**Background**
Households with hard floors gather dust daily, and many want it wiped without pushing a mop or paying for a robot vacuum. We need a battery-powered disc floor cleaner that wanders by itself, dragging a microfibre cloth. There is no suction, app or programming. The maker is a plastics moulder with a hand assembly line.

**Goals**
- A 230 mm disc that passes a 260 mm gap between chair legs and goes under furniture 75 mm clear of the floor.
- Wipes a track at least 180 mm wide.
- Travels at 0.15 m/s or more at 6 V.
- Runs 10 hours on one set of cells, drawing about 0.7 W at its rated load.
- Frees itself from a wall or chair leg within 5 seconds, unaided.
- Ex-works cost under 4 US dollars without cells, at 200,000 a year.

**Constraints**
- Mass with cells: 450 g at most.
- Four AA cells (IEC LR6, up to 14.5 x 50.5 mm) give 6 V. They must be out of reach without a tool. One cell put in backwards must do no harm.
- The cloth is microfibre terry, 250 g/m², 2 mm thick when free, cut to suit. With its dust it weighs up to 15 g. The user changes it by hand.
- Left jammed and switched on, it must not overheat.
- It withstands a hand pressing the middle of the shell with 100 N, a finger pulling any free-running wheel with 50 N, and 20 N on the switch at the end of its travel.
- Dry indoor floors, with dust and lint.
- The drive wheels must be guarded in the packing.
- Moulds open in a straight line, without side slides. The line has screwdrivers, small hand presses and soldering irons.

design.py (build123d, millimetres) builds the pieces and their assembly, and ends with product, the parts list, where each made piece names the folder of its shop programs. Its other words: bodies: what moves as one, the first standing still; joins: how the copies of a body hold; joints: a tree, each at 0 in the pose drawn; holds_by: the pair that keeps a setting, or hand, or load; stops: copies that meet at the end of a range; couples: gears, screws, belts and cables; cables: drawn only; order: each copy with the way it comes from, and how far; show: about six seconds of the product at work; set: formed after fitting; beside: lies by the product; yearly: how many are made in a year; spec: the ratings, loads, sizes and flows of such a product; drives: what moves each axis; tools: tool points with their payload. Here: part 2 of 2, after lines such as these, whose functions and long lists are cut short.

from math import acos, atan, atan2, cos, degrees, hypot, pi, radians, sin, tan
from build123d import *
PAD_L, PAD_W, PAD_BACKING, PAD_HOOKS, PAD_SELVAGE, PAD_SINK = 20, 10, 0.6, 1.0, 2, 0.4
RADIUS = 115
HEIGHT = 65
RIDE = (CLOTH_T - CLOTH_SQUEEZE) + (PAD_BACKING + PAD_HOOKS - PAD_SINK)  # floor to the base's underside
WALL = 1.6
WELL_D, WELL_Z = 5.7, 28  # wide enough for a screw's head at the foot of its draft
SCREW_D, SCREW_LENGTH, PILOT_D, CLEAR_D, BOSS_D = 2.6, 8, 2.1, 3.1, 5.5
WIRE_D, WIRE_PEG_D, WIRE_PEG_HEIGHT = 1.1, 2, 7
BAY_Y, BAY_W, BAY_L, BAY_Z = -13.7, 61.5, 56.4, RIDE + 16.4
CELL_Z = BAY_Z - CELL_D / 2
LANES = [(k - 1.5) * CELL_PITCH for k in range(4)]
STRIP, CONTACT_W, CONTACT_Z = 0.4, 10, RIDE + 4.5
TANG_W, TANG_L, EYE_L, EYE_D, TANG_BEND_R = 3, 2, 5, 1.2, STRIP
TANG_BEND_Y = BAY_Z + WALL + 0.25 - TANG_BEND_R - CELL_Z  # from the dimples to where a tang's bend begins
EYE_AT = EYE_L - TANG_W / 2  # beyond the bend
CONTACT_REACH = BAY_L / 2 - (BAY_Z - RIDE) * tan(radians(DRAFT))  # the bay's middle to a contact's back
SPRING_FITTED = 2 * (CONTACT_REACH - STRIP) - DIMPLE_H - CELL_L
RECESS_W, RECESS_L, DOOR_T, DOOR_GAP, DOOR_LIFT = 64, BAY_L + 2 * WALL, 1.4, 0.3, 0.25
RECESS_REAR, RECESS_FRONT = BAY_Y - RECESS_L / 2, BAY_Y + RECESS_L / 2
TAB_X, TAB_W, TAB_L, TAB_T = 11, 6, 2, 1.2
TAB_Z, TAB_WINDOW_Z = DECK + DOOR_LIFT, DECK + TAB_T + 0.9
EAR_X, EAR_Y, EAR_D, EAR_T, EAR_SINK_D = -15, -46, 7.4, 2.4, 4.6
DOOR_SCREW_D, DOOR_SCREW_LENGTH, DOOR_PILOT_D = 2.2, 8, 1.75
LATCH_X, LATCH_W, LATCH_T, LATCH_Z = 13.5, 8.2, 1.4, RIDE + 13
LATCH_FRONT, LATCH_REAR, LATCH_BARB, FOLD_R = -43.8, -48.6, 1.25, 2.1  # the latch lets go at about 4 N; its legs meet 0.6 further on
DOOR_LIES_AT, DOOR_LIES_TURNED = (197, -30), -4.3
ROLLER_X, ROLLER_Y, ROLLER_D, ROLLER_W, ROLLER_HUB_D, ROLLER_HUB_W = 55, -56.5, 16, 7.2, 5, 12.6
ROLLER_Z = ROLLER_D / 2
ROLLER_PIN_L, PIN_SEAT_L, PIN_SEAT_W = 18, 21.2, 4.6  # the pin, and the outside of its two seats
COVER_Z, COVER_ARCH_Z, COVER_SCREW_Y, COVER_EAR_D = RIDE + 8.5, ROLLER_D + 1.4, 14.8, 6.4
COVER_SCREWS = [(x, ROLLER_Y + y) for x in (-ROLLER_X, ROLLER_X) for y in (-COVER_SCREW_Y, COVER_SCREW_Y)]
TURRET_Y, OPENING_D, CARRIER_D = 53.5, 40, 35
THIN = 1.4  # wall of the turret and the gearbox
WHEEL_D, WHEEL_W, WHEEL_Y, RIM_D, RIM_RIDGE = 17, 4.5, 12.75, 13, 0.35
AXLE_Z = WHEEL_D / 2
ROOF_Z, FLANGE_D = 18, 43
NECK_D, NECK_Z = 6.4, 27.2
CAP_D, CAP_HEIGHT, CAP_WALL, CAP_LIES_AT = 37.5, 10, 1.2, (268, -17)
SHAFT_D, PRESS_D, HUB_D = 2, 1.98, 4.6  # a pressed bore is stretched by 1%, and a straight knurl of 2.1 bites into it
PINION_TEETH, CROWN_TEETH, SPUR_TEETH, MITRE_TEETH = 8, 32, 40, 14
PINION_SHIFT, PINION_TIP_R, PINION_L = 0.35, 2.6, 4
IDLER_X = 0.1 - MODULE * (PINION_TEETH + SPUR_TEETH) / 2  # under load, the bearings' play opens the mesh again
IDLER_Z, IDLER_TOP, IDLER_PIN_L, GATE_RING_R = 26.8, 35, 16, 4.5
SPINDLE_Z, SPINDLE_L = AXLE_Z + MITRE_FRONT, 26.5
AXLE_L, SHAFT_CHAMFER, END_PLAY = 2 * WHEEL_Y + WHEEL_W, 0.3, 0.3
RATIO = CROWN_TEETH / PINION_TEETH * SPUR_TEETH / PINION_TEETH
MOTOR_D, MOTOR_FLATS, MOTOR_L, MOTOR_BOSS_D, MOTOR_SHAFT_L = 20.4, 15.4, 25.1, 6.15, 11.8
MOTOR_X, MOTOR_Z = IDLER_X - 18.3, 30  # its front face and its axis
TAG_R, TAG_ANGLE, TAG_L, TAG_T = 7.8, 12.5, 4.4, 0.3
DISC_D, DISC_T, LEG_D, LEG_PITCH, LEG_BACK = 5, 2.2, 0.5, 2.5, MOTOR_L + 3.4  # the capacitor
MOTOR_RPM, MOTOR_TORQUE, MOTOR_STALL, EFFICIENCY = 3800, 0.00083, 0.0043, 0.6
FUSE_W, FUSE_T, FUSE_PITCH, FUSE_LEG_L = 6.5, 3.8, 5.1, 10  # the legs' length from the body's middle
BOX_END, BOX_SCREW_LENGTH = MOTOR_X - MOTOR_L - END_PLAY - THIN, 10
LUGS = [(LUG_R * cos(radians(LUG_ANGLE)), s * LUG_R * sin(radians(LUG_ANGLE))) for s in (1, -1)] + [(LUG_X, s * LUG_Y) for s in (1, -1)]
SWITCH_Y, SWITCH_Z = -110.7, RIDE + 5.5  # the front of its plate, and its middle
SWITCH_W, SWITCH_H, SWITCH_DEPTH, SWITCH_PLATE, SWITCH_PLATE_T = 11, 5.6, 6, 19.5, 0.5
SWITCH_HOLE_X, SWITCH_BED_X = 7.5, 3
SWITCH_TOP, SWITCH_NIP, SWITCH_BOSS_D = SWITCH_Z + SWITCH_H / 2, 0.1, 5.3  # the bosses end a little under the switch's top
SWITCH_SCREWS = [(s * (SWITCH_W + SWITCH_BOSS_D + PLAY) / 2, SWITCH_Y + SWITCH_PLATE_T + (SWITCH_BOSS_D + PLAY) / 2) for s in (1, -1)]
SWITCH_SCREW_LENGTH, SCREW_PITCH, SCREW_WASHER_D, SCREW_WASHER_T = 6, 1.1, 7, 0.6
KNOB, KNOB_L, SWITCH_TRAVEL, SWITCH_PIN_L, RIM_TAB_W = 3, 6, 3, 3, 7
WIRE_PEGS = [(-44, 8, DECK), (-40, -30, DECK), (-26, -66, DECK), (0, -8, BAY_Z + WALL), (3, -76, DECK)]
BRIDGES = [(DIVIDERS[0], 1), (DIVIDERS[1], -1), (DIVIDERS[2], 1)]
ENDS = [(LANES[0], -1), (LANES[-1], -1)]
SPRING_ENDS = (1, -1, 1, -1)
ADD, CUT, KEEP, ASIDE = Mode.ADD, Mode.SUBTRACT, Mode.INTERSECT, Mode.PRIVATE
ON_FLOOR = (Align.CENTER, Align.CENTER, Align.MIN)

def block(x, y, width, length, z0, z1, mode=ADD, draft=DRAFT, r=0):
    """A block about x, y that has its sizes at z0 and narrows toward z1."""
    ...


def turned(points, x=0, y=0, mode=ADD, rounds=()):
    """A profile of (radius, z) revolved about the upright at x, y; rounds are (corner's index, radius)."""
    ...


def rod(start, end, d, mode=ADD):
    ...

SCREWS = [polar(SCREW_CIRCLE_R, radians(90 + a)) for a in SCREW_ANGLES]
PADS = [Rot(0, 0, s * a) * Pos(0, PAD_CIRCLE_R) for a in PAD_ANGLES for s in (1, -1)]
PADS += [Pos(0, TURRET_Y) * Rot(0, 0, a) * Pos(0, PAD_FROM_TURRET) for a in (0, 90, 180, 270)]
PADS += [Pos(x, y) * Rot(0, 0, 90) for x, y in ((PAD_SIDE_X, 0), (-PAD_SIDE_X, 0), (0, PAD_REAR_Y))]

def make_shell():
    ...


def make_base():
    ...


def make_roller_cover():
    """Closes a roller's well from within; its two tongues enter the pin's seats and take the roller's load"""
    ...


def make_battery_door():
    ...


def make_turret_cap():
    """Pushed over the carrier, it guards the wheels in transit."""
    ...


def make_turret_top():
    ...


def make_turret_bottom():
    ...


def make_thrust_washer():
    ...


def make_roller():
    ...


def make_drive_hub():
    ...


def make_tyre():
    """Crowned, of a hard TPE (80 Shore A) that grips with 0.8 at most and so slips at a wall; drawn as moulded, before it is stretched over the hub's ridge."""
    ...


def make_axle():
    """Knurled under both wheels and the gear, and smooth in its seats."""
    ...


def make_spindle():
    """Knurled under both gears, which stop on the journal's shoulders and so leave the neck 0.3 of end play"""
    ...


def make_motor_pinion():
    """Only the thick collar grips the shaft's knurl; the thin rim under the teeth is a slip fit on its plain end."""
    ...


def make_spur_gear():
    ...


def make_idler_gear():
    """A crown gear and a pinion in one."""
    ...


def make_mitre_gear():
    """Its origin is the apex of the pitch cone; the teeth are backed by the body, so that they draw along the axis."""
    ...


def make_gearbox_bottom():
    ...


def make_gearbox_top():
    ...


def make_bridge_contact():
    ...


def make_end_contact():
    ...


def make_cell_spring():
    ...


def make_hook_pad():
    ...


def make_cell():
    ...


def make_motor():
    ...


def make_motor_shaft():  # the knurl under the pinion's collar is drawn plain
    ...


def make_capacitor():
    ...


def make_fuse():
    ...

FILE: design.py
def make_switch():
    """About the middle of its plate's front; the knob points along -Y."""
    with BuildPart() as switch:
        Box(SWITCH_PLATE, SWITCH_PLATE_T, SWITCH_H, align=(Align.CENTER, Align.MIN, Align.CENTER))
        Box(SWITCH_W, SWITCH_DEPTH, SWITCH_H, align=(Align.CENTER, Align.MIN, Align.CENTER))
        with Locations(*[(k * SWITCH_TRAVEL, SWITCH_DEPTH, 0) for k in (-1, 0, 1)]):
            Box(0.4, SWITCH_PIN_L, 1.6, align=(Align.CENTER, Align.MIN, Align.CENTER))
        Box(KNOB + SWITCH_TRAVEL, 2, KNOB + 0.1, mode=CUT)
        with Locations((0, 2, 0)):
            Box(KNOB + SWITCH_TRAVEL + 2, 2.1, KNOB + 1.1, mode=CUT)
        for side in (1, -1):
            rod((side * SWITCH_HOLE_X, -1, 0), (side * SWITCH_HOLE_X, 1, 0), 2.2, CUT)
    return switch.part


def make_switch_knob():
    with BuildPart() as knob:
        Box(KNOB, KNOB_L + 1, KNOB, align=(Align.CENTER, Align.MAX, Align.CENTER))
        Box(KNOB + 2, 2, KNOB + 1, align=(Align.CENTER, Align.MIN, Align.CENTER))
    return knob.part


def tapping_screw(d, length):
    head, high = 1.9 * d, 0.83 * d
    with BuildPart() as screw:
        turned([(0, -length), (0.1 * d, -length), (d / 2, 0.8 * d - length), (d / 2, 0), (head / 2, 0), (head / 2, 0.58 * high), (head / 3, high), (0, high)])
        for width, long in ((0.2 * d, d), (d, 0.2 * d)):
            block(0, 0, width, long, high, 0.4 * high, CUT, draft=5)
    return screw.part


def make_switch_screw():
    with BuildPart() as screw:
        add(tapping_screw(SCREW_D, SWITCH_SCREW_LENGTH))
        Cylinder(SCREW_WASHER_D / 2, SCREW_WASHER_T, align=ON_FLOOR)
    return screw.part


def dowel(length):
    with BuildPart() as pin:
        Cylinder(SHAFT_D / 2, length, align=ON_FLOOR)
        chamfer(pin.edges().filter_by(GeomType.CIRCLE), 0.2)
    return pin.part


# ---------------------------------------------------------------- assembly
ON_BACK = Pos(0, 0, HEIGHT) * Rot(180, 0, 0)
TURRET = ON_BACK * Pos(0, TURRET_Y)
AXLE = TURRET * Pos(0, 0, AXLE_Z) * Rot(-90, 0, 0)  # its Z runs along the axle
MOTOR = TURRET * Pos(MOTOR_X, 0, MOTOR_Z) * Rot(0, 90, 0) * Rot(0, 0, 90)
SWITCH = ON_BACK * Pos(0, SWITCH_Y, SWITCH_Z)
ROLLERS = [ON_BACK * Pos(x, ROLLER_Y, ROLLER_Z) * Rot(0, 90, 0) for x in (-ROLLER_X, ROLLER_X)]
LUG_AT = (BAY_Y - CONTACT_REACH - TANG_BEND_R - EYE_AT, CELL_Z + TANG_BEND_Y + TANG_BEND_R + STRIP)  # y and z of an end contact's eye
FUSE_AT = (LANES[0] + FUSE_PITCH / 2, LUG_AT[0] + EYE_D - FUSE_LEG_L, LUG_AT[1] + LEG_D / 2)


def bay_end(x, end):
    """At an end wall of the bay, on the cells' level, with Z toward the cells."""
    return ON_BACK * Location(Plane((x, BAY_Y + end * CONTACT_REACH, CELL_Z), (end, 0, 0), (0, -end, 0)))


def door_on_table():
    tip = (RECESS_FRONT - DOOR_GAP + TAB_L - 0.6, TAB_Z + TAB_T)
    fold = (LATCH_FRONT - 0.2 - FOLD_R, LATCH_Z - FOLD_R)
    run, rise = tip[0] - fold[0], fold[1] - tip[1]
    tilt = degrees(atan2(rise, run) + pi / 2 - acos(FOLD_R / hypot(run, rise)))
    return Pos(*DOOR_LIES_AT) * Rot(0, 0, DOOR_LIES_TURNED) * Pos(0, -tip[0]) * Rot(180 + tilt, 0, 0) * Pos(0, -tip[0], -tip[1])


def at(x, y, z):
    return [x, -y, HEIGHT - z]


def way(x, y, z):
    return [x, -y, -z]


def copies(name, count):
    return [f"{name}-{k + 1}" for k in range(count)]


if __name__ == "__main__":
    pad, cell, spring, tyre, mitre, roller = make_hook_pad(), make_cell(), make_cell_spring(), make_tyre(), make_mitre_gear(), make_roller()
    bridge, end_contact, hub, roller_pin = make_bridge_contact(), make_end_contact(), make_drive_hub(), dowel(ROLLER_PIN_L)
    screw, box_screw = tapping_screw(SCREW_D, SCREW_LENGTH), tapping_screw(SCREW_D, BOX_SCREW_LENGTH)
    cover, switch_screw = make_roller_cover(), make_switch_screw()
    assembly = Compound(children=[
        ON_BACK * make_shell(),  # Shell-1
        ON_BACK * make_base(),  # Base-1
        *[ON_BACK * Pos(x, y, WELL_Z) * Rot(180, 0, 0) * screw for x, y in SCREWS],  # Case screw
        *[ON_BACK * place * Pos(0, 0, RIDE + PAD_SINK) * Rot(180, 0, 0) * pad for place in PADS],  # Hook pad
        door_on_table() * make_battery_door(),  # Battery door-1
        ON_BACK * Pos(EAR_X, EAR_Y, RIDE + EAR_T) * Rot(180, 0, 0) * tapping_screw(DOOR_SCREW_D, DOOR_SCREW_LENGTH),  # Door screw-1
        Pos(*CAP_LIES_AT) * make_turret_cap(),  # Turret cap-1
        *[bay_end(x, end) * bridge for x, end in BRIDGES],  # Bridge contact
        *[bay_end(x, end) * end_contact for x, end in ENDS],  # End contact
        *[bay_end(x, end) * Pos(0, 0, STRIP) * spring for x, end in zip(LANES, SPRING_ENDS)],  # Cell spring
        *[bay_end(x, end) * Pos(0, 0, STRIP + SPRING_FITTED) * cell for x, end in zip(LANES, SPRING_ENDS)],  # Cell
        *[place * roller for place in ROLLERS],  # Roller
        *[place * Pos(0, 0, -ROLLER_PIN_L / 2) * roller_pin for place in ROLLERS],  # Roller pin
        *[ON_BACK * Pos(x, ROLLER_Y) * cover for x in (-ROLLER_X, ROLLER_X)],  # Roller cover
        *[ON_BACK * Pos(x, y, COVER_Z + WALL) * screw for x, y in COVER_SCREWS],  # Cover screw
        ON_BACK * Pos(*FUSE_AT) * make_fuse(),  # Fuse-1
        SWITCH * make_switch(),  # Switch-1
        SWITCH * Pos(-SWITCH_TRAVEL / 2, 1) * make_switch_knob(),  # Switch knob-1
        *[ON_BACK * Pos(x, y, SWITCH_TOP) * switch_screw for x, y in SWITCH_SCREWS],  # Switch screw
        TURRET * make_gearbox_bottom(),  # Gearbox bottom-1
        TURRET * make_gearbox_top(),  # Gearbox top-1
        *[TURRET * Pos(x, y, MOTOR_Z + THIN) * box_screw for x, y in LUGS],  # Gearbox screw
        MOTOR * make_motor(),  # Motor-1
        MOTOR * make_motor_shaft(),  # Motor shaft-1
        MOTOR * Pos(0, 0, MOTOR_SHAFT_L - PINION_L) * make_motor_pinion(),  # Motor pinion-1
        MOTOR * Rot(0, 0, TAG_ANGLE) * Pos(0, (TAG_T + LEG_D) / 2, -LEG_BACK) * make_capacitor(),  # Capacitor-1
        TURRET * Pos(IDLER_X, 0) * make_idler_gear(),  # Idler gear-1
        TURRET * Pos(IDLER_X, 0, MOTOR_Z - IDLER_PIN_L / 2) * dowel(IDLER_PIN_L),  # Idler pin-1
        TURRET * Rot(0, 0, 180 / SPUR_TEETH) * make_spur_gear(),  # Spur gear-1
        TURRET * Pos(0, 0, SPINDLE_Z) * make_spindle(),  # Spindle-1
        TURRET * Pos(0, 0, AXLE_Z) * Rot(0, 0, -90) * mitre,  # Mitre gear-1
        AXLE * Rot(180, 0, 0) * mitre,  # Mitre gear-2
        TURRET * Pos(0, 0, ROOF_Z + THIN) * make_thrust_washer(),  # Thrust washer-1
        TURRET * make_turret_top(),  # Turret top-1
        TURRET * make_turret_bottom(),  # Turret bottom-1
        AXLE * Pos(0, 0, -AXLE_L / 2) * make_axle(),  # Axle-1
        *[AXLE * Pos(0, 0, y) * hub for y in (-WHEEL_Y, WHEEL_Y)],  # Drive hub
        *[AXLE * Pos(0, 0, y) * tyre for y in (-WHEEL_Y, WHEEL_Y)],  # Tyre
    ])

BLACK, NATURAL = "#2e2f34 plastic", "#ece9df plastic"
UP, DOWN, ALONG_X, ALONG_Y = way(0, 0, 1), way(0, 0, -1), way(1, 0, 0), way(0, 1, 0)
TURRET_AT = at(0, TURRET_Y, AXLE_Z)
MOTOR_NAME = "brushed DC motor, 130 size, 6 V 0.7 W, 4800 rpm, knurled shaft"
SWITCH_NAME = "slide switch SS-12F15, 50 V 0.5 A"
FUSE_TIP = (FUSE_AT[0] + FUSE_PITCH / 2, FUSE_AT[1] + FUSE_LEG_L, FUSE_AT[2])
TAG_AT = [(MOTOR_X - MOTOR_L - TAG_L, TURRET_Y + s * TAG_R * cos(radians(TAG_ANGLE)), MOTOR_Z + s * TAG_R * sin(radians(TAG_ANGLE))) for s in (1, -1)]
PIN_Y = SWITCH_Y + SWITCH_DEPTH + SWITCH_PIN_L
CONTACTS = copies("Bridge contact", len(BRIDGES)) + copies("End contact", len(ENDS))
SPRING_PLATES = [plate for plate in CONTACTS if plate != "End contact-1"]  # the plus end has no spring
CELLS = copies("Cell", len(LANES))


def made(folder, material, finish):
    return {"folder": folder, "material": material, "finish": finish}


def lead(finish, *points):
    return {"d": WIRE_D, "finish": finish, "through": [["frame", at(*place), way(*heading)] for place, heading in points]}


def between_pegs(index, heading):
    x, y, z = WIRE_PEGS[index]
    return (x, y, z + WIRE_PEG_HEIGHT - 2.5), (0, heading, 0)


def put(names, direction=None, travel=None):
    step = {"put": [names] if isinstance(names, str) else names}
    return {**step, "from": direction, "travel": travel} if direction else step


def leg(run, turn, rolled, seconds):
    spindle = run + turn * (1 + WHEEL_Y / AXLE_Z)
    rollers = -rolled * WHEEL_D / ROLLER_D
    return {"move": {"spindle": spindle, "swivel": turn - spindle, "left roller": rollers, "right roller": rollers}, "seconds": seconds, "steady": True}


def hinge(name, on, moves, place, axis):
    return {"name": name, "type": "hinge", "on": on, "moves": moves, "at": place, "axis": axis}


product = {
    "name": "Bump-and-go disc floor duster, 230 mm, 4 x AA",
    "yearly": 200000,
    "pieces": {
        "Shell": made("shell", "ABS", "#1b1c20 plastic"),
        "Base": made("base", "ABS", BLACK),
        "Battery door": made("battery_door", "ABS", BLACK),
        "Turret cap": made("turret_cap", "PP", BLACK),
        "Turret top": made("turret_top", "acetal (POM)", BLACK),
        "Turret bottom": made("turret_bottom", "acetal (POM)", BLACK),
        "Gearbox bottom": made("gearbox_bottom", "PA6", NATURAL),
        "Gearbox top": made("gearbox_top", "PA6", NATURAL),
        "Thrust washer": made("thrust_washer", "acetal (POM)", NATURAL),
        "Motor pinion": made("motor_pinion", "acetal (POM)", NATURAL),
        "Idler gear": made("idler_gear", "PA6", NATURAL),
        "Spur gear": made("spur_gear", "acetal (POM)", NATURAL),
        "Mitre gear": made("mitre_gear", "acetal (POM)", NATURAL),
        "Drive hub": made("drive_hub", "acetal (POM)", "#1b1c20 plastic"),
        "Roller": made("roller", "acetal (POM)", "#1b1c20 plastic"),
        "Roller cover": made("roller_cover", "ABS", BLACK),
        "Tyre": made("tyre", "TPE", "#3a3a3a rubber"),
        "Axle": made("axle", "cold-heading steel C10C", "nickel"),
        "Spindle": made("spindle", "cold-heading steel C10C", "nickel"),
        "Bridge contact": {**made("bridge_contact", "steel DC01", "nickel"), "set": True},
        "End contact": {**made("end_contact", "steel DC01", "nickel"), "set": True},
        "Cell spring": made("cell_spring", "spring steel", "nickel"),
        "Hook pad": {"bought": "self-adhesive nylon hook tape pad 20 x 10", "finish": "#d9d9e4 plastic", "material": "PA6", "grams": 0.1},
        "Cell": {"bought": "CELL AA", "finish": "#202022 paint", "grams": 23},
        "Motor": {"bought": MOTOR_NAME, "finish": "zinc steel", "grams": 23},
        "Motor shaft": {"bought": MOTOR_NAME, "finish": "steel", "grams": 0.9},
        "Capacitor": {"bought": "ceramic disc capacitor 100 nF 50 V", "finish": "#c9803a plastic", "grams": 0.2},
        "Fuse": {"bought": "resettable PTC fuse MF-RX014/250, holds 0.145 A, trips at 0.28 A", "finish": "#d9b32e plastic", "grams": 0.3},
        "Switch": {"bought": SWITCH_NAME, "finish": "zinc steel", "grams": 1},
        "Switch knob": {"bought": SWITCH_NAME, "finish": "#c8401e plastic", "grams": 0.1},
        "Case screw": {"bought": f"TAPPING {SCREW_D}x{SCREW_LENGTH}", "finish": "blackened steel"},
        "Gearbox screw": {"bought": f"TAPPING {SCREW_D}x{BOX_SCREW_LENGTH}", "finish": "blackened steel"},
        "Cover screw": {"bought": f"TAPPING {SCREW_D}x{SCREW_LENGTH}", "finish": "blackened steel"},
        "Switch screw": {"bought": f"washer-head tapping screw PWA {SCREW_D} x {SWITCH_SCREW_LENGTH}, cross recess", "finish": "blackened steel", "grams": 0.6,
                         "threads": [{"male": True, "d": SCREW_D, "pitch": -SCREW_PITCH, "from": [0, 0, 0], "to": [0, 0, -SWITCH_SCREW_LENGTH]}]},
        "Door screw": {"bought": f"TAPPING {DOOR_SCREW_D}x{DOOR_SCREW_LENGTH}"},
        "Roller pin": {"bought": f"ISO2338 {SHAFT_D}x{ROLLER_PIN_L}"},
        "Idler pin": {"bought": f"ISO2338 {SHAFT_D}x{IDLER_PIN_L}"},
    },
    "bodies": {
        "frame": ["Shell-1", "Base-1"],
        "turret": ["Turret top-1", "Turret bottom-1", "Thrust washer-1"],  # the washer floats between turret and gearbox
        "axle": ["Axle-1", "Mitre gear-2", "Drive hub-1", "Drive hub-2", "Tyre-1", "Tyre-2"],
        "spindle": ["Spindle-1", "Spur gear-1", "Mitre gear-1"],
        "idler": ["Idler gear-1"],
        "rotor": ["Motor shaft-1", "Motor pinion-1"],
        "left roller": ["Roller-1"],
        "right roller": ["Roller-2"],
        "knob": ["Switch knob-1"],
    },
    "joins": [
        *[[pad, "Base-1", "glue"] for pad in copies("Hook pad", len(PADS))],
        *[[plate, "Base-1", "stake"] for plate in CONTACTS],  # a stiff plate whose tang is bent over, not upset
        *[[spring, plate, "solder"] for spring, plate in zip(copies("Cell spring", len(LANES)), SPRING_PLATES)],
        *[[cell, "Base-1", "rests"] for cell in CELLS],  # each is gripped between its spring and a dimple
        ["Capacitor-1", "Motor-1", "solder"],
        ["Fuse-1", "End contact-1", "solder"],
        ["Motor pinion-1", "Motor shaft-1", "press"],
        ["Spur gear-1", "Spindle-1", "press"],
        ["Mitre gear-1", "Spindle-1", "press"],
        ["Mitre gear-2", "Axle-1", "press"],
        *[[f"Drive hub-{k}", "Axle-1", "press"] for k in (1, 2)],
        *[[f"Tyre-{k}", f"Drive hub-{k}", "press"] for k in (1, 2)],  # stretched on
        ["Turret bottom-1", "Turret top-1", "snap"],
    ],
    # On open floor the grip of the two wheels on their one axle holds the turret's heading up to 0.8 N of thrust; cloth and rollers drag 0.35 N.
    # The turret's neck runs in the gearbox's sleeve; as the mitre pair is a differential, its turn is counted from the spindle
    "joints": [
        hinge("spindle", "frame", "spindle", at(0, TURRET_Y, NECK_Z), UP),
        hinge("swivel", "spindle", "turret", TURRET_AT, UP),
        hinge("wheels", "turret", "axle", TURRET_AT, ALONG_Y),
        hinge("idler", "frame", "idler", at(IDLER_X, TURRET_Y, MOTOR_Z), UP),
        hinge("motor", "frame", "rotor", at(MOTOR_X, TURRET_Y, MOTOR_Z), ALONG_X),
        hinge("left roller", "frame", "left roller", at(-ROLLER_X, ROLLER_Y, ROLLER_Z), ALONG_X),
        hinge("right roller", "frame", "right roller", at(ROLLER_X, ROLLER_Y, ROLLER_Z), ALONG_X),
        {"name": "switch", "type": "slide", "on": "frame", "moves": "knob", "at": at(0, SWITCH_Y, SWITCH_Z), "axis": ALONG_X, "range": [0, SWITCH_TRAVEL], "holds_by": ["Switch knob-1", "Switch-1"]},
    ],
    "stops": [{"joint": "switch", "at": end, "between": ["Switch knob-1", "Switch-1"]} for end in (0, SWITCH_TRAVEL)],
    "couples": [
        {"follows": "wheels", "drive": "swivel", "ratio": -1, "between": ["Mitre gear-2", "Mitre gear-1"]},
        {"follows": "idler", "drive": "spindle", "ratio": -SPUR_TEETH / PINION_TEETH, "between": ["Idler gear-1", "Spur gear-1"]},
        {"follows": "motor", "drive": "idler", "ratio": CROWN_TEETH / PINION_TEETH, "between": ["Motor pinion-1", "Idler gear-1"]},
    ],
    "drives": [{"joint": "spindle", "by": ["Motor-1", "Motor shaft-1"], "rated": MOTOR_TORQUE * RATIO * EFFICIENCY, "peak": MOTOR_STALL * RATIO * EFFICIENCY, "speed": MOTOR_RPM * 6 / RATIO}],
    "tools": [{"on": "Base-1", "at": at(0, 0, RIDE), "payload_kg": 0.015}],  # the cloth and its dust
    # One rail: 6 V from four AA cells in series; 0.06 A on open floor, 0.12 A at rated torque; leads of 26 AWG.
    # Jammed, the motor (13 ohm) draws 0.33 A through the fuse (4.5 ohm) and the cells (0.7 ohm), which trips the fuse.
    # On cells too weak for that it takes 1 W at most, and its can, open to the air on both flats, warms by under 40 K.
    # Plus lug -> fuse -> red lead -> slide switch (0.5 A, the only stop) -> yellow lead -> motor -> black lead -> minus lug.
    # The capacitor lies across the motor's tags. There is no board, brake, encoder or sensor, and no lead enters the turret.
    # The leads are soldered at both ends and hot-glued between their pegs; solder and glue are not drawn
    "cables": [
        lead("red plastic", (FUSE_TIP, (1, 0, 0)), ((-6, -54, 20), (0.5, -1, -0.5)), between_pegs(4, -1), ((SWITCH_TRAVEL, PIN_Y, SWITCH_Z), (0, -1, 0))),
        lead("yellow plastic", ((0, PIN_Y, SWITCH_Z), (0, 1, 0)), ((-14, -84, 11), (-1, 1, 0)), between_pegs(2, 1), between_pegs(1, 1), between_pegs(0, 1),
             ((-66, 34, 17), (-0.6, 1, 0.4)), ((-73, 53, 28), (0, 1, 0.4)), (TAG_AT[0], (1, 0, 0))),
        lead("black plastic", (TAG_AT[1], (-1, 0, 0)), ((-66, 38, 28), (0, -1, 0)), ((-44, 24, 27), (1, -0.3, 0)), between_pegs(3, -1), ((18, -34, 27), (0.5, -1, 0)), ((LANES[3], *LUG_AT), (0, -1, -0.7))),
    ],
    "order": [
        put("Shell-1"),
        # The axle stands on an anvil; the ram's stop sets the gear's depth, and the wheels end flush with the axle.
        {"group": "axle", "steps": [
            put("Axle-1"),
            put("Mitre gear-2", way(0, -1, 0), 15),
            *[{"group": f"wheel {k}", "steps": [put(f"Drive hub-{k}"), put(f"Tyre-{k}", ALONG_Y, 8)]} for k in (1, 2)],
            put("@wheel 1", way(0, -1, 0), 8), put("@wheel 2", ALONG_Y, 8)]},
        # The spindle stands on the press's anvil, within the still open turret, while the spur is pressed down to its shoulder.
        {"group": "spindle", "steps": [
            put("Spindle-1"), put("Mitre gear-1", DOWN, 8),
            put("Turret top-1", UP, 38), put("Thrust washer-1", UP, 20), put("Gearbox bottom-1", UP, 20), put("Spur gear-1", UP, 12)]},
        {"group": "motor", "steps": [put(["Motor-1", "Motor shaft-1"]), put("Motor pinion-1", ALONG_X, 11), put("Capacitor-1", UP, 14)]},
        {"group": "drive", "steps": [
            put("@spindle"), put("@axle", DOWN, 18), put("Turret bottom-1", DOWN, 16), put("Idler pin-1", UP, 18),
            put("@motor", UP, 18), put("Idler gear-1", UP, 12), put("Gearbox top-1", UP, 12)]},
        *[{"group": f"contact {k + 1}", "steps": [put(plate), put(f"Cell spring-{k + 1}", way(0, -end, 0), 6)]}
          for k, (plate, end) in enumerate(zip(SPRING_PLATES, SPRING_ENDS))],
        *[{"group": f"roller {k}", "steps": [put(f"Roller-{k}"), put(f"Roller pin-{k}", ALONG_X, 18)]} for k in (1, 2)],
        {"group": "chassis", "steps": [
            put("Base-1"), put("End contact-1", DOWN, 26),
            *[put(f"@contact {k}", DOWN, 26) for k in (1, 2, 3, 4)],
            *[put(f"@roller {k}", UP, 30) for k in (1, 2)], put(copies("Roller cover", 2), UP, 22), put(copies("Cover screw", len(COVER_SCREWS)), UP, 26),
            put("Fuse-1", UP, 12), put("@drive", UP, 32), put(copies("Gearbox screw", len(LUGS)), UP, 18),
            put(["Switch-1", "Switch knob-1"], UP, 25), put(copies("Switch screw", len(SWITCH_SCREWS)), UP, 36)]},
        put("@chassis", DOWN, 42),
        put(copies("Case screw", len(SCREWS)), DOWN, 36),
        put(copies("Hook pad", len(PADS)), DOWN, 8),
        put(CELLS, DOWN, 22),
        put("Door screw-1", DOWN, 12),
        put(["Battery door-1", "Turret cap-1"], DOWN, 20),
    ],
    "beside": ["Battery door-1", "Turret cap-1"],
    "show": [
        {"move": {"switch": SWITCH_TRAVEL}, "seconds": 0.5},
        leg(0, 90, 0, 0.6), leg(1080, 90, 1080, 1.8), leg(1080, 270, 1080, 1), leg(2160, 270, 0, 1.8),
        {"move": {"switch": 0}, "seconds": 0.5},
    ],
    # The loads are those of a hand that presses the shell down with 100 N, pulls at a roller with 50 N, or pushes the knob against its stop.
    "spec": {"grams": 370, "size": [None, 2 * RADIUS, HEIGHT], "volts": 6, "watts": 0.7, "run_hours": 10, "loads": [
        *[{"on": wheel, "newtons": 25, "way": UP} for wheel in copies("Tyre", 2) + copies("Roller", 2)],
        *[{"on": "Roller-1", "newtons": 50, "way": pull} for pull in (DOWN, ALONG_Y)],
        {"joint": "switch", "newtons": 20}]},
}
